**Product**
A six-axis collaborative robot arm for a training bench, with a tool changer and a pneumatic gripper.

**Who needs it, and why**
- Technical schools and small workshops, where people stand beside the running arm.
- They buy from dealers, who install and repair it.

**Goals and targets**
- Payload 5 kg, rated at the tool face and including the tool.
- Reach at least 800 mm, from the base's axis to the wrist.
- Every joint at least 180°/s; base and tool axes at least 300° either way with the air connected.
- Repeatability ±0.05 mm.
- Grips parts 8 to 14 mm across, up to 0.5 kg.
- At most 28 kg with gripper, so that two people can lift it.
- 4,000 a year; works cost below €6,000.

**Safety**
- Designed to ISO 10218-1: contact with a person stops the arm.
- If power fails at rest, the tool drops by less than 40 mm.
- Joints can be released by hand without power.

**Service**
- A dealer changes any joint with hand tools within two hours.

**Environment**
- Indoors, IP54.

**Must fit**
- Bench: four M8 bolts on Ø148, at 45° to the front; two 6 mm dowels on the same circle, 10 mm behind the centre line.
- Tools: ISO 9409-1-50-4-M6 face; 24 V at 0.5 A, four digital and two analogue signals.
- Control box: 48 V DC, 200 W on average, and CAN.
- Air: 5 bar, from valves on the bench about 0.4 m from the arm's axis, in 6 mm hoses.
- A bench stand with two upright 4.5 mm locating pins, 63 mm apart, where the arm parks its tool.

**Shop and suppliers**
We have machining, grinding, sheet metal, welding, painting and electronics assembly, partners for castings, forgings, mouldings, springs and plating, and the usual drive and pneumatics suppliers.

The designer's answer:

The joints are J1 (base), J2 (shoulder), J3 (elbow) and J4 to J6 (wrist).

**What the joints must carry**

1. **Reach and load.** Upper arm 408 mm, forearm 376 mm and a wrist offset of 102.5 mm give 886.5 mm. In the worst wrist pose the tool face is 139 mm from J4 and 923 mm from J2. The payload then asks 5 × 9.81 × 0.923 = 45 N m of J2 and 6.8 N m of J4. With the arm's own weight I estimate 117 and 9.7 N m.

2. **Two joint sizes, three of each.** Six tailored joints would be lighter, but each would need its own dies, boards and spares. The cost target decides for two: 12,000 of each size a year pay for die casting, and a dealer stocks two modules.

**An arm built from side-stacked joints**

3. **Each link sits beside the last.** A forked elbow would support the forearm on both sides, but it needs a special housing. Stacking needs only one T-shaped housing for each joint size. The forearm lies 121.5 mm beside the upper arm, leaving 121.5 − 45 − 37.5 = 39 mm between the tubes. The price is the folded elbow: the forearm's end meets the shoulder about 14° before full fold, in some poses earlier, so software must keep them apart.

4. **Tubes for the long links.** Cast arms would need large dies for 4,000 a year. Aluminium tubes, Ø90 and Ø75, need only their ends machined. At 280 N m the upper tube sees 280,000 / 24,600 = 11 MPa at its bored end. The fittings are bonded in 25 mm deep, and a key pin sets their angle.

**Torque without backlash**

5. **Strain wave reducers.** A planetary gear with 3 arcminutes of play would move the tool 0.7 mm at 800 mm reach. Strain wave units, sizes 25 and 14, avoid that, and their crossed roller bearings also carry the link. With the rigid ring as output they give 121:1 and 101:1.

| | J1–J3 | J4–J6 |
|---|---|---|
| Gravity, estimated worst | 117 N m | 9.7 N m |
| Lasting / peak torque | 133 / 207 N m | 13.5 / 34 N m |
| Motor × ratio, before losses | 1.6 × 121 = 194 N m | 0.3 × 101 = 30 N m |
| Speed | 4,500 rpm / 121 = 223°/s | 4,000 rpm / 101 = 237°/s |

6. **Two encoders per joint.** One reads the rotor, the other the output, through a tube in the hollow shaft. The output's 20 bits resolve 2π × 923 / 2²⁰ = 0.006 mm at the tool. Contact is sensed from motor current; joint torque sensors lose on cost.

**Stopping when the power goes**

7. **A pin brake with a slipping wheel.** A spring-applied friction brake would hold without any drop, but it needs a coil round the shaft, where the encoder rings sit, and lengthens the joint. Instead, a spring lifts a pin between three spokes on the rotor. The rotor turns at most 120° first, about 1° at the joint. With the arm stretched out level, J2 to J4 add up to (1,100 + 692) × 0.0173 + 316 × 0.0207 = 38 mm at the fingertips.

8. **The clutch protects the reducer.** The wheel is squeezed between two linings. The large one slips at 2 × 0.35 × 230 N × 14.25 mm × 121 = 280 N m, the small one at 37 N m. Both are over twice the 117 and 9.7 N m of gravity that they must hold, and below the reducers' limits of 395 and 70 N m.

9. **Holding the pin down.** Full voltage on a 64 Ω coil takes 48² / 64 = 36 W; six coils would use more than the whole 200 W. After 50 ms, pulses of 20% hold each with 1.4 W. A button above the drive board releases the brake by hand, with the cap off and the link supported.

**Joining joints from outside**

10. **Keyholes and standing screws.** Screws from inside would mean emptying a joint to remove it. Here hexagon screws already stand in one face; their heads pass through keyholes, a short twist seats them, and a wrench tightens them from the side. Fourteen M4 at an assumed 4 kN and friction of 0.15 hold 14 × 4,000 × 0.15 × 0.0495 = 416 N m. The small joint has ten M3. A sliding ring and a rubber band close the wrench gap; at the upper arm's ends, two-part flares cover it, and at the forearm's wrist end a band alone.

**Wires inside, air outside**

11. **Wires through the centre.** Power and CAN run from board to board through tubes of 10 and 6 mm bore, and twist one turn each way. Power has three AWG20 wires a pole up to the elbow, and beyond it one a pole, behind a fuse.

12. **Hoses in three loops.** Four 6 mm hoses need a 14.5 mm bore even without wires; the small rotor shaft has 10.5 mm. They run outside in a 16 mm conduit, gripped by three straps, with one loop each for shoulder, elbow and wrist.

**The tool end**

13. **Standard face, bought changer and gripper.** A tool board behind the face supplies 24 V at 0.8 A and the signals. Two air lines work the changer's lock and two the gripper. The fingers close from 15 to 5 mm. Bare aluminium, at friction of 0.2, would hold 2 × 0.2 × 42 = 17 N, 3.5 times the weight of 0.5 kg, where gripper makers usually ask for four. So rubber pads are let into the fingertips and stand 0.5 mm proud: at an assumed friction of 0.4 they hold 2 × 0.4 × 42 = 34 N. A slotted plate parks the tool.

**Making**

- Joint housings: A380, die-cast with drafted pockets, then bored for reducer, motor and bearing plate.
- Base and elbow: A356, gravity die-cast, because 4,000 a year do not earn a pressure die; the hollow elbow needs a sand core.
- Flanges, plates and end fittings: 6061, turned and drilled.
- Rotor shafts and brake pins: 42CrMo4, turned, hardened where they rub, and ground. Brake wheels are stamped 1 mm thick.
- Caps and flares: moulded PC-ABS; cover rings: acetal; bands: compression-moulded NBR; finger pads: cut from NBR sheet.
- Parking plate: laser cut, then drilled and reamed.
- Bought: reducers, motors, bearings, seals, encoders, solenoids, changer, gripper, fittings and fasteners.

**Assembly and service**

1. Shrink the stator into the warm housing; fit the bearing plate and pin guide.
2. Insert the rotor with its front plate, then reducer, cover ring, flange and wire tube.
3. From the cap side add clutch, brake, encoders and board.
4. Bond the arm tubes to their fittings.
5. Build upward from the base, drawing wires through as each coupling twists home. Close the flares on a bead of silicone.
6. Connect and tie the wires with each joint at mid-range, then close caps and bands.
7. Glue the pads into the fingers, fit the tool and hoses, and calibrate.

To change a joint, the dealer opens its cap, frees the wires at its board and undoes its two couplings; at the upper arm, a flare comes off first and goes back on fresh silicone, and for J6 the wires are also unplugged from the tool board.

**Check against the brief**

- Payload 5 kg: met on static torque at the tool face, by the estimated weights: 117 of 133 N m at J2 and 9.7 of 13.5 N m at J4. J4 is overloaded if the load's centre is more than about 95 mm beyond. The roller bearings' tilting capacity is still to be confirmed with the supplier.
- Reach: met, 886.5 mm where 800 are asked.
- Speed: met, 223 and 237°/s by motor speed and ratio, against 180.
- Base and tool range: the joints allow 360° either way. With hoses, to be tested: at the ends of a full turn they bend on an estimated 24 mm, which suits occasional use only. For regular turns of 300° the shoulder and wrist loops must be longer or led differently; their new course has to be worked out before release.
- Repeatability: to be tested.
- Gripping: met by calculation, 5 to 15 mm, and 34 N against a weight of 4.9 N.
- Mass: met, 24.7 kg of the 28 allowed, partly estimated.
- Contact stop and ISO 10218-1: to be tested.
- Power-off drop: missed by calculation. Geometry alone gives 38 mm at the fingertips, which leaves only 2 mm for clutch slip and flexing, and J2's clutch alone can slip 117 × 0.0173 / (280 − 117) × 1,100 = 14 mm as it catches the arm. The large joints need a second brake pin, half a gap from the first; more spokes would leave a pin too little time to enter at speed. That halves their share and J2's slip, to 1,792 × 0.0173 / 2 + 316 × 0.0207 + 14 / 2 = 29 mm; flexing, the other clutches' slip and whether the pins enter the gaps at speed are to be tested. Three places lie half a gap off the first pin. The motor's leads take one and an encoder reader another; the third comes up among the drive board's power and CAN sockets. So the board has to be laid out afresh, with a passage for the second plunger and an output for its coil. The model below has neither this pin nor the cap buttons of the next point; both must be in it before its release.
- Hand release: missed for anyone trapped. It works without power, but a cap must come off first, which is slow in an emergency. Nobody trapped should wait for that: each cap needs sealed buttons that reach the brake's own, one for each pin, sunk so that nobody leaning on the arm can drop it. Their places in the large caps wait for the second pin. In the small cap only 5 mm lie between the raised plunger and the outside, for seal, play and sinking together, so how much higher it must be has to be worked out.
- Joint change in two hours: to be tested.
- IP54: missed as drawn, at seven of the nine couplings. The coupling faces behind the upper arm's flares meet metal on metal, and past dry flare edges splashes would get through there. So a bead of neutral-curing silicone seals the flares along all their edges and covers the notch of the position screw. The other seven couplings meet metal on metal too, and their notches are still open to the outside. Before release each needs a bead of the same silicone round its rim and over its notch, renewed whenever it is opened; then the arm is to be tested.
- Bench, tool face and tool supply: met; four M8 bolts and two 6 mm dowels on Ø148, four M6 threads on Ø50, all six signals, and 0.8 A at 24 V for the 0.5 A needed.
- Control box: 48 V and CAN met; 200 W on average to be tested.
- Air and tool stand: met by the 6 mm hoses and the slotted plate, whose 5 mm slots take the 4.5 mm pins at 63 mm.
- Cost: not costed, so €6,000 isn't shown; bought parts, made parts and assembly have to be priced before release. Two joint sizes, die casting and the absence of torque sensors serve it.
- Wire life: J4 and J5 have an estimated 121 mm of twisting length where a full turn asks 120. There is no margin, so this needs a life test.

design.py (build123d, millimetres) builds the pieces and their assembly, and ends with product, the parts list, where each made piece names the folder of its shop programs. Its other words: bodies: what moves as one, the first standing still; joins: how the copies of a body hold; joints: a tree, each at 0 in the pose drawn; couples: gears, screws, belts and cables; followers: pushed along until they touch; springs: their two ends; order: each copy with the way it comes from, and how far; show: about six seconds of the product at work; stands: false if it is held, hung or bolted down; mounted: what a wall, door or bench holds; hosted: borne by the machine named in part_of; part_of: the larger machine; yearly: how many are made in a year; spec: the ratings, loads, sizes and flows of such a product; drives: what moves each axis; tools: tool points with their payload; harnesses: wires and cables with their ends, holds and runs, cut to length. Part 1 of 3:

FILE: design.py
"""Six-axis collaborative arm, 5 kg payload, with a tool changer and a pneumatic gripper."""

import math
from dataclasses import dataclass
from types import SimpleNamespace

from build123d import *


SHOULDER_HEIGHT, SHOULDER_OFFSET = 122, 140.5
UPPER_ARM, ELBOW_OFFSET, FOREARM = 408, 121.5, 376
WRIST_OFFSET, TOOL_OFFSET = 102.5, 94
SHOULDER_ANGLE, ELBOW_ANGLE, WRIST_1_ANGLE, WRIST_2_ANGLE = -5, 76, 19, 90

# ---- Fits and threads
REGISTER, SLIP, BOND, EPOXY, PRESS = 0.01, 0.04, 0.06, 0.15, 0.02  # on the diameter
LEAD_IN, DRAFT = 0.4, 1
PITCH = {2: 0.4, 2.5: 0.45, 3: 0.5, 4: 0.7, 5: 0.8, 6: 1, 8: 1}  # M8 x 1 is the tool socket's
CLEARANCE = {2: 2.4, 2.5: 2.9, 3: 3.4, 4: 4.5, 6: 6.6}
COUNTERBORE = {3: 6, 4: 7.5, 6: 10.5}
COUNTERSINK = {2: 4.5, 3: 6.8, 4: 9}
CORD, CORD_GROOVE, CORD_DEPTH = 1, 1.4, 0.75  # O-rings, squeezed by a quarter
PIN_D = 3  # dowels that clock the arm ends and the tool

# ---- Coupling: a pilot in a recess, hexagon screws in keyholes, one radial position screw
RECESS, RIM_GAP, NOTCH_WIDTH, POSITION_M, CAPTIVE_WASHER = 5, 0.2, 4.6, 2.5, 0.5
KEYHOLE_PLATE, FACE_RELIEF = 6, 0.8
BAND_WIDTH, COVER_RING_RIM = 5.1, 1.3
COVER_RING_WIDTH, MOUTH_DEPTH = 7.3, 6  # with the ring slid back into the housing's mouth, the wrench has 4.2 above the washers
BAND_STRETCH, SEAM_STRETCH, COVER_RING_PLAY = 1.5, 0.8, 0.6
BAND_FOOT, BAND_WALL, LIP_REACH, LIP_RISE, LIP_TIP = 1.4, 0.9, 1.7, 0.7, 0.3  # inside the seam band

# ---- Joint modules: z runs along the axis toward the cap, x along the side branch
COLLAR_RISE, RIB, POST_WIDTH, CAP_WALL, CAP_LAP, CAP_FLOOR, CAP_NOTCH_BLEND = 0.6, 2, 5.6, 2, 1, 2.5, 0.8
GASKET_THICKNESS, GASKET_GAP = 2, 1.35
PILLAR_HEIGHT, BOARD_THICKNESS, BOARD_NOTCH = 20, 1.6, 6
PLATE_NOSE, PLATE_REGISTER, SEAL_WIDTH, INNER_SEAL_WIDTH, LIP_GRIP = 4, 1.5, 5, 3, 0.1
SPOKES, SPOKE_WAIST, SPOKE_FLANK, SPOKE_CORNER = 3, 1.4, 20, 0.6
STAR_THICKNESS, STAMPED_PLAY, FLAT_DEPTH = 1, 0.15, 0.8
# Clutch, from the carrier up: washer, lining, brake wheel, lining, washer, spring, washer. At the linings' friction of 0.35 it slips
# at 280 N m of a large joint and 37 of a small one: over twice what gravity asks, and under the reducers' limits of 395 and 70.
CLUTCH_START, CLUTCH_WASHER, LINING, CLUTCH_SPRING = 0.3, 0.8, 0.6, 1.5
STAR_LIFT = CLUTCH_START + CLUTCH_WASHER + LINING
SPRING_LIFT = STAR_LIFT + STAR_THICKNESS + LINING + CLUTCH_WASHER
MOTOR_RING_SEAT, MOTOR_RING_TOP, OUTPUT_RING_TOP = 9.5, 10, 15.5  # above the carrier
RING_WIDTH, RING_HUB, READ_GAP = 2, 3, 0.5
BRAKE_STROKE, BRAKE_GAP, PIN_PLAY, PIN_CROWN, PIN_OVERRUN = 2.2, 0.5, 0.06, 2.5, 0.2
PIN_TOP = STAR_LIFT - BRAKE_GAP
GUIDE_WALL, GUIDE_VENT = 1, 1.5
PLUNGER_ROD, PLUNGER_FOOT, PLUNGER_PLAY, ARMATURE_D, POLE_CONE = 2, (5, 1), 0.1, 6, (3, 4.8)
RELEASE_BUTTON, RELEASE_TOP = (4, 3), 30.5  # above the carrier
SOLENOID_D, SOLENOID_HEIGHT, SOLENOID_LEG, SOLENOID_FEET = 15, 13, (3, 8), [(7.5, -7), (7.5, 7)]
SOLENOID_LIFT = PIN_TOP + PLUNGER_FOOT[1] + BRAKE_STROKE
SOLENOID_TOP = SOLENOID_LIFT + SOLENOID_HEIGHT
COIL_OHMS, HOLD_DUTY = 64, 0.2
WAVE_SPRING_HEIGHT = 0.8
GROMMET_HEIGHT, TOOL_GROMMET_HEIGHT, GROMMET_SQUEEZE, GRIP_LENGTH, TIE_SECTION = 9.5, 6, 0.2, 3, (1, 2.5)
READER_SIZE, READER_NOSE, READER_FEET = (9.5, 6), 4.5, [(7.2, -5.2), (7.2, 5.2)]
FOOT_THICKNESS, HUB_FLANGE, FLANGE_WEB, CLAMP_LIP, FOREARM_BUS_D = 2, 2, 7.5, 1.2, 2.8
HEAT_BAR, HEAT_BAR_PITCH, GAP_PAD = (8, 42, 18), 28, 1.25  # from the large board's transistors down to the carrier

LARGE = SimpleNamespace(
    name="Large", offset=SHOULDER_OFFSET, r=60, branch_r=58, branch=70, blend=4,
    front=-63.5, crease=(-54, -27, -50), rim=45.5, slant=15, top=81, cap_bead=9, cap_edge=7, facet=None,
    pilot_d=110, pilot_play=0.08, band_seat=113.6, seam_d=118, rib_radii=(14, 36),
    coupling_m=4, coupling_pcd=99, coupling_places=16, coupling_length=14, coupling_boss=7, keyhole_d=8.5, twist=8,
    gear_size=25, ratio=121, gear_d=110, spline_d=85, cup_d=62.5, race_d=90, neck_d=89,
    spline_z=-61, spline_width=10, roller_z=-52, flex_z=-30.5, gear_back=-27, shoulder=-23.5,
    gear_m=4, gear_pcd=102, gear_screws=12, gear_length=35, output_pcd=77, output_screws=16, output_length=30,
    stator_d=85, shrink=0.1, stator_bore=52, stack=(-11, 23), winding=6, lead_r=34, lead_hole=8, lead_notch=12,
    room_r=56.4, sleeve_r=46.5, web=6, seat=35, deck=40, post_r=51.3, wire_notch=18, bus_r=51, bus_d=4.2,
    cap_angles=(45, 135, 225, 315), carrier_angles=(90, 180, 270), standoff=34,
    bearing="6805", shaft_d=25, bearing_d=37, bearing_width=7, ring_split=28.8, seal_d=38,
    magnet_seat=28, tube_d=12, hub_d=36, hub_pcd=28.5, tube_bearing="6701", shaft_bore=18, tube_bearing_width=4,
    groove_d=22.9, journal_groove_d=23.9, clip_d=27.3, clip=1.2, star_r=24.5, clutch_d=32, clutch_force=230, ring_r=20,
    pin_r=25.5, pin_d=10, pin_length=10, pin_bore=7, spoke_seat=(25.2, 7.85, 6.5), grommet_neck=7.5,
    spring_d=6.5, spring_wire=0.4, spring_coils=5, spring_free=14.5,
    board_d=100, notch_r=39, pillar_r=40, pillar_angles=(40, 140, 220, 320), bridge=(31, 180),
    brake_angle=70, lead_angle=114, reader_angles=(250, 290), rotor_angle=250,
    rated=133, peak=207, speed=223)

SMALL = SimpleNamespace(
    name="Small", offset=WRIST_OFFSET, r=38, branch_r=37.5, branch=50, blend=3,
    front=-45.5, crease=(-36, -20, -30), rim=32, slant=13, top=62, cap_bead=4.5, cap_edge=3, facet=(20, 12),
    pilot_d=70, pilot_play=0.07, band_seat=73, seam_d=76.4, rib_radii=(10, 22),
    coupling_m=3, coupling_pcd=61, coupling_places=12, coupling_length=12, coupling_boss=6.5, keyhole_d=6.8, twist=11,
    gear_size=14, ratio=101, gear_d=70, spline_d=50, cup_d=35.8, race_d=55, neck_d=53,
    spline_z=-47, spline_width=6, roller_z=-40, flex_z=-26, gear_back=-23.5, shoulder=-20.5,
    gear_m=3, gear_pcd=64, gear_screws=8, gear_length=25, output_pcd=44, output_screws=8, output_length=20,
    stator_d=50, shrink=0.07, stator_bore=30, stack=(-12, 11), winding=4, lead_r=20.4, lead_hole=4.5, lead_notch=9,
    room_r=35.7, sleeve_r=27.7, web=6, seat=20, deck=24, post_r=31.5, wire_notch=14, bus_r=31.3, bus_d=2.3,
    cap_angles=(60, 180, 300), carrier_angles=(120, 240), standoff=32,
    bearing="6803", shaft_d=17, bearing_d=26, bearing_width=5, ring_split=19.9, seal_d=28,
    magnet_seat=19, tube_d=8, hub_d=28, hub_pcd=21, tube_bearing="MR128", shaft_bore=12, tube_bearing_width=3.5,
    groove_d=15.2, journal_groove_d=16.2, clip_d=18.5, clip=1, star_r=17.5, clutch_d=21, clutch_force=55, ring_r=13,
    pin_r=18.25, pin_d=6.5, pin_length=8, pin_bore=4.2, spoke_seat=(18.1, 5.3, 4.2), grommet_neck=5,
    spring_d=3.9, spring_wire=0.3, spring_coils=8, spring_free=12.5,
    board_d=68, notch_r=29.5, pillar_r=21, pillar_angles=(60, 180, 300), bridge=(8.8, 145),
    brake_angle=90, lead_angle=145, reader_angles=(215, 265), rotor_angle=150,
    rated=13.5, peak=34, speed=237)

for j in (LARGE, SMALL):
    j.face = j.branch - RECESS - j.offset  # the output flange's face
    j.side = Plane((j.branch - RECESS, 0, 0), (0, 0, 1), (1, 0, 0))  # the branch's coupling face
    j.mouth_d, j.cover_bore = j.band_seat + COVER_RING_PLAY, j.gear_d + 0.4
    j.plate_front = j.gear_back - PLATE_NOSE
    j.front_bearing = j.plate_front + SEAL_WIDTH + 2.5
    j.rear_bearing = j.deck - 2.5 - j.bearing_width
    j.end_d, j.ring_seat, j.carrier_pilot, j.register_d = j.shaft_d - 1, j.shaft_d - 2, j.stator_d - 3, j.race_d - 4
    j.wave_front, j.wave_back = j.spline_z + 0.5, j.spline_z + j.spline_width + 4
    j.shaft_start, j.shaft_end = j.wave_front - 2.5 * j.clip, j.deck + MOTOR_RING_TOP + RING_HUB
    j.clips = (j.wave_front - j.clip, j.front_bearing - j.clip, j.deck + SPRING_LIFT + CLUTCH_SPRING + CLUTCH_WASHER)  # wave generator, front bearing, clutch
    j.bore_groove_d = j.bearing_d + 1.5
    j.cords = {"hub": (j.tube_d + 4 - 2 * CORD_DEPTH, j.face + 5), "spline": (math.ceil(j.cup_d) + 1.5, j.spline_z + CORD_DEPTH / 2),
               "flexspline": (j.race_d, j.gear_back - CORD_DEPTH / 2)}  # bore and height of the O-rings round the grease room
    j.solenoid_r, j.board_z = j.ring_r + 1 + SOLENOID_D / 2, j.deck + PILLAR_HEIGHT
    j.guide_d, j.guide_floor = j.pin_d + 2 * GUIDE_WALL, PIN_TOP - j.pin_length - PIN_OVERRUN
    j.spring_length = j.pin_length - PIN_CROWN + PIN_OVERRUN

# ---- Base
BASE_D, BASE_FLANGE, BASE_NECK_D, BASE_DRAFT = 170, 22, 121, 2
BASE_PCD, BASE_BOLT_D, DOWEL_D, BASE_DOWEL_OFFSET = 148, 8.5, 6, 10
BASE_FACE = SHOULDER_HEIGHT + LARGE.face
BASE_WELL_D, BASE_FLOOR, BASE_POCKET_WIDTH, BASE_POCKET_DEPTH = 88, 8, 20, 13
TIE_MOUNT_X, TIE_MOUNT_HEIGHT, EARTH_SPOT, EARTH_LUG = -30, 4, (0, 24), 0.8
BOSS_WIDTH, BOSS_HEIGHT, SOCKET_Z, SOCKET_HOLE, SOCKET_PITCH, SOCKET_TAIL, SOCKET_FLUTES = 42, 42, 22, 22, 27, 14, 12

# ---- Upper arm, elbow and forearm; each fitting has its coupling face at z = 0
UPPER_TUBE_D, UPPER_TUBE_WALL, UPPER_SOCKET_D, SOCKET_DEPTH = 90, 5, 81, 25  # wall and socket
FLARE_HEIGHT, FLARE_NECK_D, FLARE_WALL, FLARE_SCREW = 31, 93, 2, (48.5, 14.5)
FLARE_RIM, FLARE_WAIST = (14.5, 7), (22.5, 9)  # height and radius of the rim's shoulder, and of the hollow under the neck
FLARE_BEVEL = 0.3  # draft on both end faces
ARM_END_NECK, ARM_END_BORE = 86, 72
UPPER_TUBE_LENGTH = UPPER_ARM - 2 * (LARGE.branch - RECESS + FLARE_HEIGHT)
FOREARM_TUBE_D, FOREARM_TUBE_WALL, FOREARM_SOCKET_D = 75, 4, 68  # wall and socket
END_GROOVE, END_HEIGHT, END_COLLAR_D, END_BORE = 3.7, 10.5, 72.4, 46
KEY_PIN_LENGTH, KEY_PIN_RISE, KEY_PIN_INSET = 6, 1.2, 5.5  # a radial dowel in each bonded spigot enters a keyway in the tube
KEYWAY_DEPTH, KEYWAY_LENGTH = 2.4, 7.4
ELBOW_DROP, ELBOW_REACH, TRIM_WIDTH = ELBOW_OFFSET + LARGE.face, 68.5, 1.2
ELBOW_SPIGOT = FOREARM_SOCKET_D - EPOXY, TRIM_WIDTH + SOCKET_DEPTH
ELBOW_FACE = Plane((ELBOW_REACH, 0, -ELBOW_DROP), (0, 0, -1), (1, 0, 0))
ELBOW_ROWS = [((58, -3), (-58, -3)), ((58.1, -4.2), (-53, -30)), ((58.5, -5.5), (-37, -53)), ((59.2, -6.7), (-12, -70)),
              ((60.2, -7.6), (14, -79)), ((61.3, -8.2), (38, -82.7)), ((62.5, -8.5), (62.5, -83.5))]  # x, z at throat and heel
ELBOW_WALL, ELBOW_FLANGES, ELBOW_MOUTHS = 4.5, (13, 18), (88, 58)
FOREARM_TUBE_LENGTH = FOREARM - ELBOW_REACH - (SMALL.branch - RECESS) - TRIM_WIDTH - END_HEIGHT

# ---- Tool end, below its coupling face; the tool face is ISO 9409-1-50-4-M6
TOOL_D, TOOL_RING, TOOL_RING_BORE, TOOL_SCREW_PCD, TOOL_ROOM_D = 75, 6, 46, 63, 56
TOOL_FACE, TOOL_CHAMFER = -TOOL_OFFSET - SMALL.face, 1.5
ISO_PILOT_D, ISO_PILOT_HEIGHT, ISO_RECESS_D, ISO_DEPTH, ISO_PCD = 63, 7, 31.5, 6, 50
TOOL_BOARD_Z, TOOL_BOARD_D, TOOL_BOARD_PCD, TOOL_BOARD_ANGLES = -21, 54, 46, (0, 120, 240)
TOOL_SPACER = 4
TOOL_FLOOR = TOOL_BOARD_Z - TOOL_SPACER
TOOL_SOCKET = Plane((0.5 - TOOL_D / 2, 0, -13), (0, 1, 0), (-1, 0, 0))
TOOL_SOCKETS = {"J1": (5, -15, 90), "J2": (-5, -15, 90), "J3": (10, 15, 330)}  # power, CAN, leads of the M8 socket
TOOL_SOCKET_REACH, TOOL_SOCKET_TAIL, TOOL_SOCKET_SEAT = 47, 7, 12

# ---- Pneumatic tool, below the tool face
ADAPTER_HEIGHT, CHANGER_D, MASTER_HEIGHT, TOOL_PLATE_HEIGHT, CHANGER_PCD = 10, 48, 22, 13, 28
LOCK_NOSE, LOCK_BALL_D, LOCK_DEPTH = (18, 8), 4, 5
PARKING_PLATE, PARKING_RADIUS, PARKING_SLOT, PARKING_HOLES = (65, 48, 4), 3, (6, 5), [(x, y) for x in (-6, 6) for y in (-19, 19)]
PARKING_SLOTS = [(side * 24, -side * PARKING_PLATE[1] / 2) for side in (1, -1)]  # clear of the fittings and hoses above
PLATE_DOWEL_PITCH, POST_DOWEL_PITCH, TOOL_PIN_LENGTH = 38, 13, 8
DOWEL_FLOAT, DOWEL_SLOT_DEPTH = 0.5, 5  # a dowel that only clocks lies in a slot, with this much room each way
POST_D, POST_HEIGHT, POST_FOOT, POST_TOP_PITCH, POST_FOOT_PITCH = 20, 38, 5, 11, 32
GRIPPER_BODY, GRIPPER_RAIL, GRIPPER_PORTS = (42, 27.6, 62), (50, 18, 8), (-17, -35)
JAW_SIZE, JAW_OPEN, JAW_STROKE, JAW_HOLES = (8, 10, 20), 13, 5, (5, 14)
FINGER_THICKNESS, FINGER_TIP, FINGER_LENGTH, FINGER_LAP = 5, 8, 28, 18
FINGER_PAD, PAD_INSET = (JAW_SIZE[1], 22, 2), 1.5  # width, length and thickness; let into the tip, it stands 0.5 proud
FITTING_LENGTH, LONG_STEM, SHORT_STEM, STRAIGHT_LENGTH, PORT_R = 18, 20, 9, 15, 23
MASTER_PORTS = [(178, -10, 58, LONG_STEM), (208, -6, 82, LONG_STEM), (240, -6, 104, LONG_STEM), (222, -16.5, 0, SHORT_STEM)]  # angle, z, swivel, stem
PLATE_PORTS = [(184, -6.5, 0, 0), (240, -6.5, 0, 0)]  # without a stem, the fitting is straight

# ---- Air hoses; a loop is its cut length, then the points along which the fitter leads it
STRAP_WIDTH, STRAP_THICKNESS, WRAP_D, WRAP_BORE = 5, 1.2, 21.8, 16
SHOULDER_STRAP = SimpleNamespace(name="Shoulder strap", arm="Upper arm", tube_d=UPPER_TUBE_D, height=60, angle=130, slant=-24)
UPPER_STRAP = SimpleNamespace(name="Upper arm strap", arm="Upper arm", tube_d=UPPER_TUBE_D, height=204, angle=150, slant=40)
FOREARM_STRAP = SimpleNamespace(name="Forearm strap", arm="Forearm", tube_d=FOREARM_TUBE_D, height=39, angle=32, slant=20)
STRAPS = SHOULDER_STRAP, UPPER_STRAP, FOREARM_STRAP  # angle and slant of their eyes
BENCH_END = {"at": [-400, 140, 8], "out": [0.1, 0.8, 1]}  # at the bench's valves
SHOULDER_LOOP = [1150, [-395, 215, 100], [-350, 345, 130], [-260, 450, 150], [-150, 420, 200], [-40, 300, 230], [50, 160, 220]]
UPPER_ARM_RUN = 158
ELBOW_LOOP = [800, [60, 90, 410], [10, 180, 400], [-50, 250, 385], [-130, 250, 370], [-170, 170, 390], [-125, 70, 440], [-60, -10, 495]]
WRIST_LOOP = [920, [-70, -150, 580], [-120, -260, 620], [-80, -400, 690], [40, -520, 715], [170, -620, 720], [260, -640, 680], [240, -550, 625]]
BREAKOUT = {"at": [159, -467, 596], "along": [-0.7, 0.7, -0.2]}
CHANGER_TAILS = [[56], [43], [45], [115, [178, -452, 580], [188, -428, 562], [177, -416, 537]]]
OPENING_LOOP, CLOSING_LOOP = [118, [92, -476, 517], [112, -494, 511], [133, -470, 496]], [120, [180, -425, 497], [172, -445, 455]]

UP = (Align.CENTER, Align.CENTER, Align.MIN)
DOWN = (Align.CENTER, Align.CENTER, Align.MAX)
FAR = 300


# ======== Features
def polar(r, angle):
    return r * math.cos(math.radians(angle)), r * math.sin(math.radians(angle))


def bolt_circle(pcd, count, start=0):
    return [polar(pcd / 2, start + 360 * k / count) for k in range(count)]


def level(z, way=1):
    """A face at height z that looks up, or down."""
    return Plane((0, 0, z), (1, 0, 0), (0, 0, way))


def radial(r, angle, z=0):
    return Rot(0, 0, angle) * Pos(r, 0, z)


def steps(start, *rows, bore=False):
    """The (r, z) outline of turned steps (diameter, end z), with a lead-in on each open edge."""
    points, way = [], -1 if bore else 1
    for k, (d, end) in enumerate(rows):
        lead_in = LEAD_IN if end - start >= 1 else LEAD_IN / 2
        first, last = (min(lead_in, way * (d - rows[n][0]) / 5) if 0 <= n < len(rows) else lead_in for n in (k - 1, k + 1))
        points += [(d / 2 - way * first, start), (d / 2, start + first)] if first > 0 else [(d / 2, start)]
        points += [(d / 2, end - last), (d / 2 - way * last, end)] if last > 0 else [(d / 2, end)]
        start = end
    return points


def turned(outside, inside=None, axis=Axis.Z, plane=Plane.XZ, mode=Mode.ADD):
    """Revolves what lies between two outlines; a third number at a point is the radius of the arc that leads to it."""
    points = outside + (inside or [(0, outside[0][1]), (0, outside[-1][1])])[::-1]
    with BuildSketch(plane) as section:
        with BuildLine():
            for a, b in zip(points, points[1:] + points[:1]):
                RadiusArc(a[:2], b[:2], -b[2]) if len(b) > 2 else Line(a[:2], b)
        make_face()
    revolve(section.sketch, axis, mode=mode)


def sleeve(d, bore, z0, z1, mode=Mode.ADD):
    with BuildSketch(level(z0)) as section:
        Circle(d / 2)
        if bore:
            Circle(bore / 2, mode=Mode.SUBTRACT)
    extrude(section.sketch, z1 - z0, mode=mode)


@dataclass
class Holes:
    """Like holes that go into a face. kind: clear, tapped, tapped through, reamed or reamed through."""
    name: str
    face: Plane
    spots: list
    d: float
    depth: float
    kind: str = "clear"
    counterbore: tuple = None
    countersink: float = None

    @property
    def drill_depth(self):
        return self.depth + (1.6 * PITCH[self.d] if self.kind == "tapped" else 0.6 if self.kind == "reamed" else 0)

    @property
    def drill_d(self):
        return self.d - (PITCH[self.d] if "tapped" in self.kind else 0.2 if "reamed" in self.kind else 0)

    def places(self, lift=0):
        """Where screws sit: on the counterbore's floor, or lift above the face."""
        return [Location(self.face) * Pos(x, y, -self.counterbore[1] if self.counterbore else lift) for x, y in self.spots]

    def threads(self):
        return [{"male": False, "d": self.d, "pitch": PITCH[self.d], "from": self.face.from_local_coords((x, y, 0)),
                 "to": self.face.from_local_coords((x, y, -self.depth))} for x, y in self.spots]


def drilled(*patterns):
    for holes in patterns:
        with Locations(holes.face), Locations(*holes.spots):
            if holes.counterbore:
                CounterBoreHole(holes.d / 2, holes.counterbore[0] / 2, holes.counterbore[1], holes.depth)
            elif holes.countersink:
                CounterSinkHole(holes.d / 2, holes.countersink / 2, holes.depth, 90)
            else:
                Hole(holes.d / 2, holes.depth)
            if holes.drill_depth > holes.depth:
                Hole(holes.drill_d / 2, holes.drill_depth)


# ======== Couplings
def coupling_angles(j):
    """Even steps, with two opposite places left empty; the position screw takes the first."""
    return [360 * k / j.coupling_places for k in range(j.coupling_places) if k % (j.coupling_places // 2)]


def coupling_spots(j):
    return [polar(j.coupling_pcd / 2, angle) for angle in coupling_angles(j)]


def coupling_holes(j, face):
    return Holes("coupling screws", face, coupling_spots(j), j.coupling_m, j.coupling_length - KEYHOLE_PLATE + 1.2, "tapped")


def position_hole(j, face_z):
    return Holes("position screw", Plane((j.pilot_d / 2, 0, face_z + RECESS / 2), (0, 1, 0), (1, 0, 0)), [(0, 0)], POSITION_M, 6, "tapped")


def coupling_recess(j, face):
    """The recess that takes a pilot, and the notch for the position screw's head."""
    r = j.pilot_d / 2
    turned([(r, 0), (r, RECESS - LEAD_IN), (r + LEAD_IN, RECESS)], axis=Axis(face.origin, face.z_dir),
           plane=Plane(face.origin, face.x_dir, -face.y_dir), mode=Mode.SUBTRACT)
    with Locations(face), Locations((r + 2, 0)):
        Box(10, NOTCH_WIDTH, RECESS, align=UP, mode=Mode.SUBTRACT)


def keyholes(j, face_z):
    r = j.coupling_pcd / 2
    with BuildSketch(level(face_z)) as slots:
        for angle in coupling_angles(j):
            SlotArc(Edge.make_circle(r, start_angle=angle, end_angle=angle + j.twist), CLEARANCE[j.coupling_m])
            with Locations(polar(r, angle + j.twist)):
                Circle(j.keyhole_d / 2)
    extrude(slots.sketch, KEYHOLE_PLATE, dir=(0, 0, 1), mode=Mode.SUBTRACT)


# ======== T housing
def rim_plane(j, lift=0):
    return Plane(Pos(0, 0, j.rim + lift) * Rot(0, -j.slant, 0))


def housing_skin(j, stock=0):
    """Barrel and branch with their blend, the raised collar in front of its curved crease, and the bead at the slanted rim."""
    raised, wide = j.r + COLLAR_RISE, j.r + 2
    with BuildPart() as collar:
        with BuildSketch(Plane.XZ):
            with BuildLine():
                crease = ThreePointArc(*zip((wide, 0, -wide), j.crease))
                Polyline(crease @ 1, (-wide, j.front - 20), (wide, j.front - 20), crease @ 0)
            make_face()
        extrude(amount=wide, both=True)
        Cylinder(raised, FAR, rotation=(0, 0, 180), mode=Mode.INTERSECT)
        fillet(collar.edges().filter_by(GeomType.BSPLINE), 3)
    with BuildPart() as bead:
        Cylinder(raised, FAR, rotation=(0, 0, 180))
        split(bisect_by=rim_plane(j, -3), keep=Keep.TOP)
        fillet(bead.edges().filter_by(GeomType.ELLIPSE), 1.2)
    with BuildPart() as skin:
        Cylinder(j.r, FAR - 20, rotation=(0, 0, 180))
        with BuildSketch(Plane((0, 0, 0), j.side.x_dir, j.side.z_dir)):
            Circle(j.branch_r)
        extrude(amount=j.branch + stock)
        fillet(skin.edges().filter_by(GeomType.BSPLINE), j.blend)
        add(collar.part)
        add(bead.part)
        split(bisect_by=rim_plane(j), keep=Keep.BOTTOM)
        split(bisect_by=level(j.front - stock), keep=Keep.TOP)
        if j is LARGE:  # the rim dips below the carrier's seat, which stands on inside the cap
            with BuildSketch(level(j.stack[1])):
                Circle(j.r - CAP_WALL)
            extrude(amount=j.seat + 0.5 - j.stack[1], taper=DRAFT)
    return skin.part


def rear_room(j, stock=0):
    """The room behind the carrier's seat, and the pockets between the stator sleeve and the barrel."""
    with BuildSketch(level(j.seat + stock, -1)) as mouths:
        with Locations(Rot(0, 0, 180)):
            Circle(j.room_r - 0.3)
            Circle(j.sleeve_r, mode=Mode.SUBTRACT)
        with Locations(*[radial(j.post_r, a) for a in j.cap_angles + j.carrier_angles]):
            Rectangle(20, POST_WIDTH, mode=Mode.SUBTRACT)
        fillet(mouths.vertices(), 2.5)
    pockets = []
    for mouth in mouths.sketch.faces():
        with BuildPart() as pocket:
            extrude(mouth, j.seat + stock - j.shoulder - j.web, dir=(0, 0, -1))
            draft(pocket.faces().filter_by(Plane.XY, reverse=True), level(j.seat + stock, -1), DRAFT)
            fillet(pocket.edges().group_by(Axis.Z)[0], 1)
        pockets.append(pocket.part)
    with BuildPart() as room:
        with BuildSketch(level(j.seat + stock)):
            Circle(j.room_r)
        extrude(amount=j.top - j.seat, taper=-DRAFT)
        add(pockets)
    return room.part


def rib_pockets(j, stock=0):
    """Two rings of cored pockets in the side face; they end on the barrel's wall."""
    step, (hub, ring) = 360 / j.coupling_places, j.rib_radii
    with BuildSketch(j.side.offset(stock)) as inner:
        Circle(ring)
        Circle(hub + RIB, mode=Mode.SUBTRACT)
        with PolarLocations(ring / 2, j.coupling_places, step / 2):
            Rectangle(ring + RIB, RIB, mode=Mode.SUBTRACT)
        Polygon((0, 0), polar(2 * ring, -1.5 * step), polar(2 * ring, 1.5 * step), align=None, mode=Mode.SUBTRACT)
        fillet(inner.vertices(), 1.2)
    with BuildSketch(j.side.offset(stock)) as outer:
        Circle(j.pilot_d / 2 - 1.5)
        Circle(ring + RIB, mode=Mode.SUBTRACT)
        with PolarLocations(j.coupling_pcd / 2, j.coupling_places):
            Rectangle(ring, RIB, mode=Mode.SUBTRACT)
            SlotCenterPoint((5, 0), (0, 0), j.coupling_boss, mode=Mode.SUBTRACT)
        fillet([v for v in outer.vertices() if not ring + RIB + 0.1 < math.hypot(v.X, v.Y) < j.pilot_d / 2 - 1.6], 1.2)
    with BuildPart() as pockets:
        extrude(inner.sketch.faces() + outer.sketch.faces(), 0.6 * j.branch + stock, dir=(-1, 0, 0), taper=DRAFT)
        Cylinder(j.room_r + 2.5, FAR, rotation=(0, 0, 180), mode=Mode.SUBTRACT)
    return pockets.part


def wire_window(j, stock=0):
    """From the middle of the side face into the pocket beside the stator."""
    half, (hub, ring) = 540 / j.coupling_places, j.rib_radii
    with BuildPart() as window:
        with BuildSketch(j.side.offset(stock)) as mouth:
            with Locations((RIB, 0)):
                Polygon((0, 0), polar(2 * ring, -half), polar(2 * ring, half), align=None)
            Circle(ring, mode=Mode.INTERSECT)
            Circle(hub)
            fillet([v for v in mouth.vertices() if abs(v.Y) > 1], 2)
        extrude(amount=j.side.origin.X + stock - j.sleeve_r - 2, dir=(-1, 0, 0), taper=1.5)
    return window.part


def housing_holes(j):
    return (Holes("reducer screws", level(j.shoulder, -1), bolt_circle(j.gear_pcd, j.gear_screws), j.gear_m, j.roller_z + j.gear_length - j.shoulder + 1.2, "tapped"),
            Holes("carrier screws and standoffs", level(j.seat), [polar(j.post_r, a) for a in sorted(j.cap_angles + j.carrier_angles)], 3, 7, "tapped"),
            coupling_holes(j, j.side))


def housing(j):
    skin, rooms = housing_skin(j), [rear_room(j), rib_pockets(j), wire_window(j)]
    with BuildPart() as part:
        add(skin)
        turned(steps(j.front, (j.mouth_d, j.front + MOUTH_DEPTH), (j.gear_d, j.shoulder), (j.stator_d, j.stack[1]), (j.carrier_pilot, j.seat + 1), bore=True), mode=Mode.SUBTRACT)
        for room in rooms:
            add(room, mode=Mode.SUBTRACT)
        coupling_recess(j, j.side)
        drilled(*housing_holes(j))
    return part.part


# ======== Cap
def cap_dome(j, inset):
    """The cap's drafted drum with its rounded edge and facets, inset from the outside."""
    with BuildPart() as dome:
        with BuildSketch():
            Circle(j.r + 0.3 + j.rim * math.tan(math.radians(1.5)) - inset)
        extrude(amount=j.top - inset, taper=1.5)
        if j.facet:
            for side in (1, -1):
                split(bisect_by=Plane(Pos(0, side * j.facet[0], j.top - inset) * Rot(-side * j.facet[1], 0, 0)), keep=Keep.BOTTOM)
        wall = max(dome.faces(), key=lambda face: face.area)
        fillet([e for e in wall.edges() if e.bounding_box().min.Z > j.rim], j.cap_edge - inset)
    return dome.part


def cap_skin(j):
    """The cap as a solid: drum, bead, and the notches that the screw heads lie in."""
    dome = cap_dome(j, 0)
    with BuildPart() as skin:
        with BuildSketch():
            Circle(j.r + 2.1 + j.rim * math.tan(math.radians(DRAFT)))
        extrude(amount=j.top, taper=DRAFT)
        split(bisect_by=rim_plane(j, j.cap_bead), keep=Keep.BOTTOM)
        fillet(skin.faces().sort_by(Axis.Z)[-1].edges(), 1.2)
        add(dome)
        split(bisect_by=rim_plane(j, -CAP_LAP), keep=Keep.TOP)
        with BuildSketch(level(j.deck + j.standoff + CAP_FLOOR)):
            with Locations(*[radial(j.post_r, a) for a in j.cap_angles]):
                SlotCenterPoint((5, 0), (0, 0), 6.4)
        extrude(amount=8, taper=-3, mode=Mode.SUBTRACT)
        fillet(skin.edges(Select.NEW), CAP_NOTCH_BLEND)
    return skin.part


def cap_room(j):
    """The inside: the rebate that laps the housing's bead, and the bosses that sit on the standoffs."""
    dome = cap_dome(j, CAP_WALL)
    with BuildPart() as room:
        Cylinder(j.r + COLLAR_RISE + 0.25, j.top, align=UP)
        split(bisect_by=rim_plane(j, GASKET_GAP), keep=Keep.BOTTOM)
        add(dome)
        with BuildSketch(level(j.deck + j.standoff)):
            with Locations(*[radial(j.post_r, a) for a in j.cap_angles]):
                SlotCenterPoint((5, 0), (0, 0), 9.6)
        extrude(amount=8, taper=-3, mode=Mode.SUBTRACT)
    return room.part


def cap_holes(j):
    return Holes("cap screws", level(j.deck + j.standoff + CAP_FLOOR), [polar(j.post_r, a) for a in j.cap_angles], CLEARANCE[3], CAP_FLOOR)


def cap(j):
    skin, room = cap_skin(j), cap_room(j)
    with BuildPart() as part:
        add(skin)
        add(room, mode=Mode.SUBTRACT)
        drilled(cap_holes(j))
    return part.part


def gasket_ellipses(j):
    """Half axes of the outer and the inner edge, as they lie on the slanted rim."""
    return [(r / math.cos(math.radians(j.slant)), r) for r in (j.r + COLLAR_RISE, j.r - CAP_WALL)]


def cap_gasket(j):
    outer, inner = gasket_ellipses(j)
    with BuildPart() as part:
        with BuildSketch():
            Ellipse(*outer)
            Ellipse(*inner, mode=Mode.SUBTRACT)
        extrude(amount=GASKET_THICKNESS)
    return part.part


# ======== Made pieces inside a joint
def flange_outline(j):
    """The cover ring bears on the lip behind the pilot; the face is relieved inside the keyholes."""
    return (steps(j.face, (j.pilot_d - j.pilot_play, j.face + RECESS + RIM_GAP), (j.seam_d, j.face + KEYHOLE_PLATE), (j.neck_d, j.spline_z + 2)),
            steps(j.face, (round(j.coupling_pcd - j.keyhole_d - 2), j.face + FACE_RELIEF), (j.hub_d + 0.5, j.face + HUB_FLANGE), (j.tube_d + 4, j.face + FLANGE_WEB),
                  (math.ceil(j.cup_d), j.spline_z), (j.spline_d, j.spline_z + 2), bore=True))


def flange_holes(j):
    return (Holes("output screws", level(j.face, -1), bolt_circle(j.output_pcd, j.output_screws, 180 / j.output_screws), CLEARANCE[j.gear_m],
                  j.spline_z - j.face, counterbore=(COUNTERBORE[j.gear_m], j.gear_m + 1)),
            Holes("hub screws", level(j.face + HUB_FLANGE, -1), bolt_circle(j.hub_pcd, 4, 45), 2, 3.7, "tapped"),
            position_hole(j, j.face))


def output_flange(j):
    with BuildPart() as part:
        turned(*flange_outline(j))
        keyholes(j, j.face)
        drilled(*flange_holes(j))
    return part.part


def front_plate_outline(j):
    """Its register centres it in the reducer. The locating bearing lies between a shoulder and a retaining ring, behind the seal."""
    seat, boss = j.front_bearing + j.bearing_width, j.bearing_d + 5
    return (steps(j.plate_front, (j.seal_d + 4, j.gear_back - PLATE_REGISTER), (j.register_d - REGISTER, j.gear_back), (j.gear_d - 0.2, j.shoulder), (boss, seat + 1.5)),
            steps(j.plate_front, (j.seal_d, j.plate_front + SEAL_WIDTH), (j.bearing_d - PRESS / 2, seat), (j.bearing_d - 3, seat + 1.5), bore=True))


def gear_holes(j, z0, z1):
    return Holes("reducer screws", level(z0, -1), bolt_circle(j.gear_pcd, j.gear_screws), CLEARANCE[j.gear_m], z1 - z0)


def front_plate(j):
    with BuildPart() as part:
        turned(*front_plate_outline(j))
        sleeve(j.bore_groove_d, 0, *clip_grooves(j)[1], Mode.SUBTRACT)
        drilled(gear_holes(j, j.gear_back, j.shoulder))
    return part.part


def pin_place(j):
    return radial(j.pin_r, j.brake_angle, j.deck)


def solenoid_place(j):
    return radial(j.solenoid_r, j.brake_angle, j.deck)


def reader_places(j):
    return [radial(j.ring_r + READ_GAP, angle, j.deck) for angle in j.reader_angles]


def carrier_outline(j):
    return (steps(j.rear_bearing, (j.bearing_d + 6, j.seat - 2), (j.carrier_pilot - REGISTER, j.seat), (round(2 * j.room_r - 2), j.deck)),
            steps(j.rear_bearing, (j.bearing_d + REGISTER, j.rear_bearing + j.bearing_width + WAVE_SPRING_HEIGHT), (j.bearing_d - 5, j.deck), bore=True))


def carrier_holes(j):
    feet = [solenoid_place(j) * Pos(*foot) for foot in SOLENOID_FEET] + [place * Pos(*foot) for place in reader_places(j) for foot in READER_FEET]
    deck, thickness = level(j.deck), j.deck - j.seat
    return (Holes("carrier screws and standoffs", deck, housing_holes(j)[1].spots, CLEARANCE[3], thickness),
            Holes("board pillars", deck, [polar(j.pillar_r, a) for a in j.pillar_angles], 2.5, thickness + 2, "tapped through"),
            Holes("solenoid and reader screws", deck, [(foot.position.X, foot.position.Y) for foot in feet], 2, thickness + 2, "tapped through"),
            Holes("motor leads", deck, [polar(j.lead_r, j.lead_angle)], j.lead_hole, thickness + 2),
            Holes("pin guide", deck, [polar(j.pin_r, j.brake_angle)], j.guide_d, j.deck - j.rear_bearing, "reamed through"))


HEAT_BAR_PLACE = radial(*LARGE.bridge, LARGE.deck)
HEAT_BAR_HOLES = Holes("heat bar screws", level(0, -1), bolt_circle(HEAT_BAR_PITCH, 2, 90), 3, 6.2, "tapped")
HEAT_BAR_SEATS = Holes("heat bar screws", Plane(radial(*LARGE.bridge) * Location(level(LARGE.seat - 2, -1))), HEAT_BAR_HOLES.spots, CLEARANCE[3],
                       LARGE.deck - LARGE.seat + 2, countersink=COUNTERSINK[3])


def make_heat_bar():
    with BuildPart() as part:
        Box(*HEAT_BAR, align=UP)
        drilled(HEAT_BAR_HOLES)
    return part.part


def make_gap_pad():
    with BuildPart() as part:
        Box(*HEAT_BAR[:2], GAP_PAD, align=UP)
    return part.part


def carrier_plate(j):
    with BuildPart() as part:
        turned(*carrier_outline(j))
        with BuildSketch(level(j.seat)), Locations((j.sleeve_r + 10, 0)):  # the bus wires climb through this notch
            RectangleRounded(20, j.wire_notch, 4.5)
        extrude(amount=j.deck - j.seat, mode=Mode.SUBTRACT)
        drilled(*carrier_holes(j))
        if j is LARGE:
            drilled(HEAT_BAR_SEATS)
    return part.part


def wire_clamp(j):
    """A split rubber block. It is laid round the threaded bus wires and pushed down into the carrier's narrower notch, which closes it; its lips take their pull."""
    rim, thickness = round(2 * j.room_r - 2) / 2 + 0.4, j.deck - j.seat
    with BuildPart() as part:
        with BuildSketch():
            Circle(rim)
            with Locations((j.sleeve_r + 10, 0)):
                RectangleRounded(20, j.wire_notch + 1, 4.5, mode=Mode.INTERSECT)
            with Locations((j.bus_r, 0)):
                Circle(j.bus_d / 2, mode=Mode.SUBTRACT)
                Rectangle(10, 1, align=(Align.MIN, Align.CENTER), mode=Mode.SUBTRACT)
        extrude(amount=thickness)
        with BuildSketch(level(thickness)):
            with Locations((j.sleeve_r + 11, 0)), GridLocations(0, j.wire_notch - 2, 1, 2):
                RectangleRounded(20, 5, 1.5)
            Circle(rim, mode=Mode.INTERSECT)
        extrude(amount=CLAMP_LIP)
    return part.part


def shaft_outline(j, stock=0):
    """stock is left on the seats that are ground."""
    end_d, journal = j.end_d + PRESS + stock, j.shaft_d + PRESS / 2 + stock
    return (steps(j.shaft_start, (end_d, j.wave_back), (journal, j.front_bearing + j.bearing_width), (j.magnet_seat, j.stack[0] - 2),
                  (j.magnet_seat + 2, j.stack[0]), (j.magnet_seat - BOND, j.rear_bearing), (journal, j.deck + CLUTCH_START),
                  (j.end_d - SLIP + stock, j.deck + MOTOR_RING_SEAT), (j.ring_seat - PRESS + stock, j.shaft_end)),
            steps(j.shaft_start, (j.shaft_bore, j.shaft_start + INNER_SEAL_WIDTH), (j.shaft_bore - 1.5, j.shaft_end - j.tube_bearing_width),
                  (j.shaft_bore - PRESS / 2, j.shaft_end), bore=True))


def shaft_flats(j):
    return (j.shaft_start, j.wave_back), (j.deck + CLUTCH_START, j.shaft_end)


def clip_grooves(j):
    return [(z - 0.05, z + j.clip) for z in j.clips]


def shaft_grooves(j):
    """Diameter and ends of each groove; the diameter is that of DIN 471 for the seat in which it lies."""
    return [(d, *ends) for d, ends in zip((j.groove_d, j.journal_groove_d, j.groove_d), clip_grooves(j))]


def rotor_shaft(j):
    with BuildPart() as part:
        turned(*shaft_outline(j))
        for groove in shaft_grooves(j):
            sleeve(j.shaft_d + 1, *groove, Mode.SUBTRACT)
        for z0, z1 in shaft_flats(j):  # they drive the wave generator, the clutch washers and the encoder ring
            with Locations((j.end_d / 2 - FLAT_DEPTH + 2, 0, z0)):
                Box(4, j.shaft_d, z1 - z0, align=UP, mode=Mode.SUBTRACT)
    return part.part


def flatted_bore(j, play=0):
    with BuildSketch() as bore:
        Circle((j.end_d + play) / 2)
        split(bisect_by=Plane.YZ.offset((j.end_d + play) / 2 - FLAT_DEPTH + 0.02), keep=Keep.BOTTOM)
    extrude(bore.sketch, FAR, both=True, mode=Mode.SUBTRACT)


def clutch_washer(j):
    with BuildPart() as part:
        sleeve(j.clutch_d, 0, 0, CLUTCH_WASHER)
        flatted_bore(j, STAMPED_PLAY)
    return part.part


def lining(j):
    return plain_ring(j.clutch_d, j.shaft_d, LINING)


def star_blank(j):
    """A light ring with broad-rooted spokes, each with a hollow seat for the pin on both sides. Stopped dead from full speed,
    the large one springs under its own 0.12 J: 1700 N on the pin, and 1050 MPa in a steel that yields at 1450."""
    x, y, seat = j.spoke_seat
    with BuildSketch() as blank:
        with PolarLocations(j.star_r, SPOKES):
            Rectangle(2 * j.star_r, SPOKE_WAIST)
        Circle(j.clutch_d / 2)
        fillet([v for v in blank.vertices() if math.hypot(v.X, v.Y) < j.star_r], SPOKE_FLANK)
        with PolarLocations(0, SPOKES):
            with Locations((j.star_r, 0)):
                Rectangle(FAR, j.clutch_d, align=(Align.MIN, Align.CENTER), mode=Mode.SUBTRACT)
            with Locations((x, y), (x, -y)):
                Circle(seat, mode=Mode.SUBTRACT)
        fillet([v for v in blank.vertices() if math.hypot(v.X, v.Y) > j.star_r], SPOKE_CORNER)
    return blank.sketch


def brake_wheel(j):
    blank = star_blank(j)
    with BuildPart() as part:
        extrude(blank, STAR_THICKNESS)
        Hole(j.end_d / 2)
    return part.part


def brake_pin_outline(j, stock=0):
    return steps(-j.pin_length, (j.pin_d - PIN_PLAY + stock, 0))


def brake_pin(j):
    """The solenoid holds it down; without power the spring inside it lifts it between the spokes."""
    with BuildPart() as part:
        turned(brake_pin_outline(j))
        sleeve(j.pin_bore, 0, -j.pin_length, -PIN_CROWN, Mode.SUBTRACT)
    return part.part


def pin_guide_outline(j):
    """The outside, and the bore."""
    return (steps(j.guide_floor - GUIDE_WALL, (j.guide_d - SLIP, 0), (j.guide_d + 2 * GUIDE_WALL, GUIDE_WALL)),
            [(j.pin_d / 2, j.guide_floor)] + steps(j.guide_floor, (j.pin_d, GUIDE_WALL), bore=True)[2:])


def pin_guide(j):
    """A vented bronze cup, bonded into the carrier. It carries the pin up to just under the spokes, and seats its spring."""
    outside, bore = pin_guide_outline(j)
    with BuildPart() as part:
        turned(outside)
        turned(bore, mode=Mode.SUBTRACT)
        Hole(GUIDE_VENT / 2)
    return part.part


def brake_spring(j):
    """It presses with 1.5 N as drawn, and with 1 N when the pin is up."""
    return plain_ring(j.spring_d, j.spring_d - 2 * j.spring_wire, j.spring_length)


def wire_tube_outline(j):
    start, end = j.face + HUB_FLANGE, j.deck + OUTPUT_RING_TOP + RING_HUB
    return steps(start, (j.tube_d - REGISTER, end)), steps(start, (j.tube_d - 2, end), bore=True)


def wire_tube(j):
    with BuildPart() as part:
        turned(*wire_tube_outline(j))
    return part.part


def hub_outline(j):
    return (steps(j.face, (j.hub_d, j.face + HUB_FLANGE), (j.tube_d + 4 - SLIP, j.face + FLANGE_WEB)),
            steps(j.face, (j.tube_d - 2, j.face + HUB_FLANGE), (j.tube_d + PRESS, j.face + FLANGE_WEB), bore=True))


def hub_groove(j):
    d, z = j.cords["hub"]
    return d, z - CORD_GROOVE / 2, z + CORD_GROOVE / 2


def hub_holes(j):
    return Holes("hub screws", level(j.face, -1), flange_holes(j)[1].spots, CLEARANCE[2], HUB_FLANGE, countersink=COUNTERSINK[2])


def tube_hub(j):
    with BuildPart() as part:
        turned(*hub_outline(j))
        sleeve(j.hub_d, *hub_groove(j), Mode.SUBTRACT)
        drilled(hub_holes(j))
    return part.part


def plain_ring(d, bore, width):
    with BuildPart() as part:
        sleeve(d, bore, 0, width)
    return part.part


def cover_ring_outline(j):
    """The outside and the bore; seat and bore are drafted from the rim."""
    lean, rim, seat, bore = COVER_RING_WIDTH * math.tan(math.radians(0.6)), j.seam_d / 2, j.band_seat / 2, j.cover_bore / 2
    return [(rim, 0), (rim, COVER_RING_RIM), (seat, COVER_RING_RIM), (seat - lean, COVER_RING_WIDTH)], [(bore, 0), (bore - lean, COVER_RING_WIDTH)]


def cover_ring(j):
    """It slides out of the housing's mouth over the wrench gap, and carries the band; only its rim shows."""
    with BuildPart() as part:
        turned(*cover_ring_outline(j))
    return part.part


def seam_band(j):
    """60 Shore A, at its free size, with the housing's end at z = 0. Its foot closes round the cover ring; the rest is hollow, so that its lip bends by 0.4 and nothing is squeezed.
    The lip holds the cover ring on the turning output flange with 45 N at most in a large joint and 28 in a small one: a drag of 0.65 and 0.26 N m."""
    r, bore = j.seam_d / 2, (j.band_seat - SEAM_STRETCH) / 2
    tip, wall = r - LIP_REACH, r - BAND_WALL
    with BuildPart() as part:
        with BuildSketch(Plane.XZ) as section:
            Polygon((bore, 0), (r, 0), (r, BAND_WIDTH - LIP_RISE), (tip + LIP_TIP, BAND_WIDTH), (tip, BAND_WIDTH), (tip, BAND_WIDTH - BAND_WALL),
                    (wall, BAND_WIDTH - BAND_WALL - LIP_RISE / 2), (wall, BAND_FOOT), (bore, BAND_FOOT), align=None)
            fillet([v for v in section.vertices() if abs(v.X - wall) < 0.01], 0.5)
        revolve(axis=Axis.Z)
    return part.part


def board_notches(j):
    """Angle, inner radius and width of each notch: for the standoffs, the wire clamp, and the leads that climb past the edge."""
    return [*[(a, j.post_r - 3.5, 7) for a in j.cap_angles], (0, j.sleeve_r - 1, j.wire_notch + 4), (j.brake_angle, j.notch_r - 1, BOARD_NOTCH),
            (j.lead_angle, j.notch_r - 1, j.lead_notch), *[(a, j.notch_r, BOARD_NOTCH) for a in j.reader_angles]]


def board_openings(j):
    """Centre and radius of the holes for the grommet and for the brake's release button."""
    return [((0, 0), j.tube_d / 2 - 1), (polar(j.solenoid_r, j.brake_angle), RELEASE_BUTTON[0] / 2 + 0.5)]

def board_sockets(j):
    """x and y of each connector's middle, and the angle that its mouth or long side faces.
    J1, J3: power and CAN from the side face; J2, J4: through the centre; J9: fused power for thinner wires; J5: motor; J10: its thermistor; J6: brake."""
    encoders = {ref: (*polar(j.notch_r - 5, a), a) for ref, a in zip(("J7", "J8"), j.reader_angles)}
    if j is LARGE:
        return {"J1": (32, -6, 0), "J3": (40, 11, 0), "J2": (0, -23, 90), "J4": (*polar(17.5, 60), 60), "J9": (*polar(26, 26), 206),
                "J5": (*polar(j.bridge[0] - 6, j.bridge[1]), j.bridge[1]), "J10": (*polar(j.notch_r - 7, j.lead_angle - 6), j.lead_angle),
                "J6": (*polar(j.notch_r, j.brake_angle + 15), j.brake_angle + 105), **encoders}
    return {"J1": (16.5, -4.5, 0), "J3": (22.2, 5.5, 0), "J2": (*polar(24.5, 112), 292), "J4": (*polar(11.5, 35), 35), "J9": (*polar(24.5, 240), 60),
            "J5": (*polar(23, j.lead_angle + 2), j.lead_angle), "J6": (*polar(j.notch_r - 3, j.brake_angle - 15), j.brake_angle - 90), **encoders}


def drive_board(j):
    with BuildPart() as part:
        with BuildSketch():
            Circle(j.board_d / 2)
            for centre, r in board_openings(j):
                with Locations(centre):
                    Circle(r, mode=Mode.SUBTRACT)
            for angle, inner, width in board_notches(j):
                with Locations(radial(inner + 10, angle)):
                    RectangleRounded(20, width, 2, mode=Mode.SUBTRACT)
            with Locations(*carrier_holes(j)[1].spots):
                Circle(2.7 / 2, mode=Mode.SUBTRACT)
        extrude(amount=BOARD_THICKNESS)
    return part.part


def roller_track(j, play):
    r, middle = j.race_d / 2 + play, (j.roller_z + j.flex_z) / 2
    return [(r, middle - 2), (r + 2, middle), (r, middle + 2)]


def roller_outer_ring(j):
    r = j.race_d / 2 + 0.04
    with BuildPart() as part:
        turned(steps(j.roller_z, (j.gear_d - PRESS, j.flex_z)), [(r, j.roller_z), *roller_track(j, 0.04), (r, j.flex_z)])
        drilled(gear_holes(j, j.roller_z, j.flex_z))
    return part.part


def roller_ring_holes(j):
    return Holes("output screws", level(j.spline_z + j.spline_width, -1), flange_holes(j)[0].spots, j.gear_m, 3 * j.gear_m, "tapped")


def roller_inner_ring(j):
    r, bore, z0, z1 = j.race_d / 2, j.cup_d / 2 + 1, j.spline_z + j.spline_width, j.flex_z - 1
    with BuildPart() as part:
        turned([(r, z0), *roller_track(j, 0), (r, z1)], [(bore, z0), (bore, z1)])
        drilled(roller_ring_holes(j))
    return part.part


def cord_groove(bore, z):
    sleeve(bore + CORD + CORD_GROOVE, bore + CORD - CORD_GROOVE, z - CORD_DEPTH / 2, z + CORD_DEPTH / 2, Mode.SUBTRACT)


def o_ring(j, seat):
    with BuildPart() as part:
        Torus((j.cords[seat][0] + CORD) / 2, CORD / 2)
    return part.part


def circular_spline(j):
    with BuildPart() as part:
        sleeve(j.spline_d - SLIP, j.cup_d + 0.2, j.spline_z, j.spline_z + j.spline_width)
        cord_groove(*j.cords["spline"])
        drilled(Holes("output screws", level(j.spline_z, -1), flange_holes(j)[0].spots, CLEARANCE[j.gear_m], j.spline_width))
    return part.part


def flexspline(j):
    with BuildPart() as part:
        sleeve(j.gear_d - PRESS, j.register_d, j.flex_z, j.gear_back)  # flange
        sleeve(j.race_d, j.cup_d - 1, j.flex_z, j.flex_z + 0.5)  # diaphragm
        sleeve(j.cup_d, j.cup_d - 1, j.spline_z + 0.3, j.flex_z + 0.5)  # cup
        cord_groove(*j.cords["flexspline"])
        drilled(gear_holes(j, j.flex_z, j.gear_back))
    return part.part


def wave_generator(j):
    with BuildPart() as part:
        sleeve(j.cup_d - 1.2, 0, j.wave_front, j.spline_z + j.spline_width)  # cam in its thin bearing
        sleeve(j.end_d + 8, 0, j.wave_front, j.wave_back)
        flatted_bore(j)
    return part.part


def stator(j):
    with BuildPart() as part:
        sleeve(j.stator_d - 4, j.stator_bore + 3, j.stack[0] - j.winding, j.stack[1] + j.winding)  # potted end turns
        fillet(part.edges().filter_by(GeomType.CIRCLE), 1)
        sleeve(j.stator_d + j.shrink, j.stator_bore, *j.stack)
    return part.part


def magnet_rotor(j):
    with BuildPart() as part:
        sleeve(j.stator_bore - 1, j.magnet_seat, *j.stack)
        with PolarLocations(j.stator_bore / 2, 10):  # gaps between the magnets
            Box(5, 1.2, FAR, mode=Mode.SUBTRACT)
    return part.part


def rotor_bearing(j):
    return j.shaft_d, j.ring_split, j.bearing_d, j.bearing_width


def tube_bearing(j):
    return j.tube_d, j.tube_d + 2, j.shaft_bore, j.tube_bearing_width


def ball_track(d, width, play):
    r, middle, ball = d / 2 + play, width / 2, width / 8
    return [(r, 0), (r, middle - ball), (r + ball, middle), (r, middle + ball), (r, width)]


def bearing_inner(bore, track, d, width):
    with BuildPart() as part:
        turned(ball_track(track, width, 0), [(bore / 2, 0), (bore / 2, width)])
    return part.part


def bearing_outer(bore, track, d, width):
    with BuildPart() as part:
        turned([(d / 2, 0), (d / 2, width)], ball_track(track, width, 0.04))
    return part.part


def lip_seal(d, bore, width):
    """Its open side, at z = 0, faces the grease."""
    wall = (d - bore) / 3
    with BuildPart() as part:
        sleeve(d, bore, 0, width)
        sleeve(d - wall, bore + wall, 0, width - 1, Mode.SUBTRACT)
    return part.part


def wave_spring(j):
    return plain_ring(j.bearing_d - 0.4, j.bearing_d - 4.5, WAVE_SPRING_HEIGHT)


def clutch_spring(j):
    return plain_ring(j.clutch_d, j.shaft_d, CLUTCH_SPRING)


def retaining_ring(j):
    return plain_ring(j.clip_d, j.groove_d, j.clip)


def journal_ring(j):
    return plain_ring(j.journal_groove_d + j.clip_d - j.groove_d, j.journal_groove_d, j.clip)


def bore_ring(j):
    return plain_ring(j.bore_groove_d, j.bearing_d - 2.5, j.clip)


def wire_bush(j):
    with BuildPart() as part:
        sleeve(j.tube_d + 2, j.tube_d - 3, -1.2, 0)
        fillet(part.edges().group_by(Axis.Z)[0], 0.8)
        sleeve(j.tube_d - 2 + SLIP, j.tube_d - 3, 0, HUB_FLANGE + 3)
    return part.part


def make_tool_grommet():
    """In the last joint's hub; its neck grips the wires, so that their twist ends here and not in the tool board's plugs."""
    grip = SMALL.bus_d / 2
    with BuildPart() as part:
        sleeve(SMALL.tube_d + 3, 0, -1.5, 0)
        fillet(part.edges().group_by(Axis.Z)[0], 1)
        sleeve(SMALL.tube_d - 2 + GROMMET_SQUEEZE, 0, 0, HUB_FLANGE)
        sleeve(SMALL.grommet_neck, 0, -TOOL_GROMMET_HEIGHT, 0)
        turned([(grip, -TOOL_GROMMET_HEIGHT), (grip, GRIP_LENGTH - TOOL_GROMMET_HEIGHT), (SMALL.tube_d / 2 - 2, HUB_FLANGE)], mode=Mode.SUBTRACT)
    return part.part


def lead_grommet(j):
    with BuildPart() as part:
        sleeve(j.lead_hole + 1.6, j.lead_hole - 1.4, j.seat - 2.8, j.deck + 0.8)
        sleeve(j.lead_hole + 2, j.lead_hole, j.seat - 2, j.deck, Mode.SUBTRACT)
    return part.part


def set_screw_hole(tip_r, z):
    return Holes("set screw", Plane((tip_r + RING_HUB, 0, z + RING_HUB / 2), (0, 1, 0), (1, 0, 0)), [(0, 0)], 2, RING_HUB + 0.2, "tapped through")


def ring_holes(j):
    return set_screw_hole(j.ring_seat / 2, MOTOR_RING_TOP), set_screw_hole(j.tube_d / 2, OUTPUT_RING_TOP)


def motor_encoder_ring(j):
    """Its hub sits on the shaft's shoulder, with a set screw on the flat."""
    with BuildPart() as part:
        sleeve(2 * j.ring_r, j.clip_d + 0.7, MOTOR_RING_TOP - RING_WIDTH, MOTOR_RING_TOP)
        sleeve(j.ring_seat + 2 * RING_HUB, j.ring_seat, MOTOR_RING_SEAT, MOTOR_RING_TOP + RING_HUB)
        drilled(ring_holes(j)[0])
    return part.part


def output_encoder_ring(j):
    """Its nose sits on the tube bearing's inner ring, with a set screw on the tube."""
    with BuildPart() as part:
        sleeve(j.tube_d + 1.6, j.tube_d, MOTOR_RING_TOP + RING_HUB, OUTPUT_RING_TOP)
        sleeve(2 * j.ring_r, j.tube_d, OUTPUT_RING_TOP - RING_WIDTH, OUTPUT_RING_TOP)
        sleeve(j.tube_d + 2 * RING_HUB, j.tube_d, OUTPUT_RING_TOP, OUTPUT_RING_TOP + RING_HUB)
        drilled(ring_holes(j)[1])
    return part.part


def grommet(j, bore):
    """It sits tight in the board and grips the bus only at the tip of its neck, which leaves the wires the whole length below to twist in."""
    with BuildPart() as part:
        sleeve(j.tube_d + 1, 0, -1, BOARD_THICKNESS + 1.5)
        fillet(part.edges().group_by(Axis.Z)[-1], 1)
        sleeve(j.tube_d + 2, j.tube_d - 2 + GROMMET_SQUEEZE, 0, BOARD_THICKNESS, Mode.SUBTRACT)
        sleeve(j.grommet_neck, 0, 0, GROMMET_HEIGHT)
        turned([(j.tube_d / 2 - 2, -1), (bore / 2, GROMMET_HEIGHT - GRIP_LENGTH), (bore / 2, GROMMET_HEIGHT)], mode=Mode.SUBTRACT)
    return part.part


def grommet_tie(j):
    thickness, width = TIE_SECTION
    with BuildPart() as part:
        sleeve(j.grommet_neck + 2 * thickness, j.grommet_neck, -width / 2, width / 2)
        with Locations((-j.grommet_neck / 2 - 2, 0)):  # its head
            Box(3.5, 3.5, 4)
    return part.part


def feet(spots):
    with BuildSketch() as strap:
        SlotCenterPoint((spots[0][0], 0), spots[0], 4.6)
        with Locations(*spots):
            Circle(CLEARANCE[2] / 2, mode=Mode.SUBTRACT)
    extrude(strap.sketch, FOOT_THICKNESS)


def reader(height):
    with BuildPart() as part:
        Box(*READER_SIZE, height, align=(Align.MIN, Align.CENTER, Align.MIN))
        Box(2 * READER_NOSE, READER_SIZE[1], height - RING_WIDTH, align=UP, mode=Mode.SUBTRACT)  # the sensing nose faces its own ring only
        feet(READER_FEET)
    return part.part
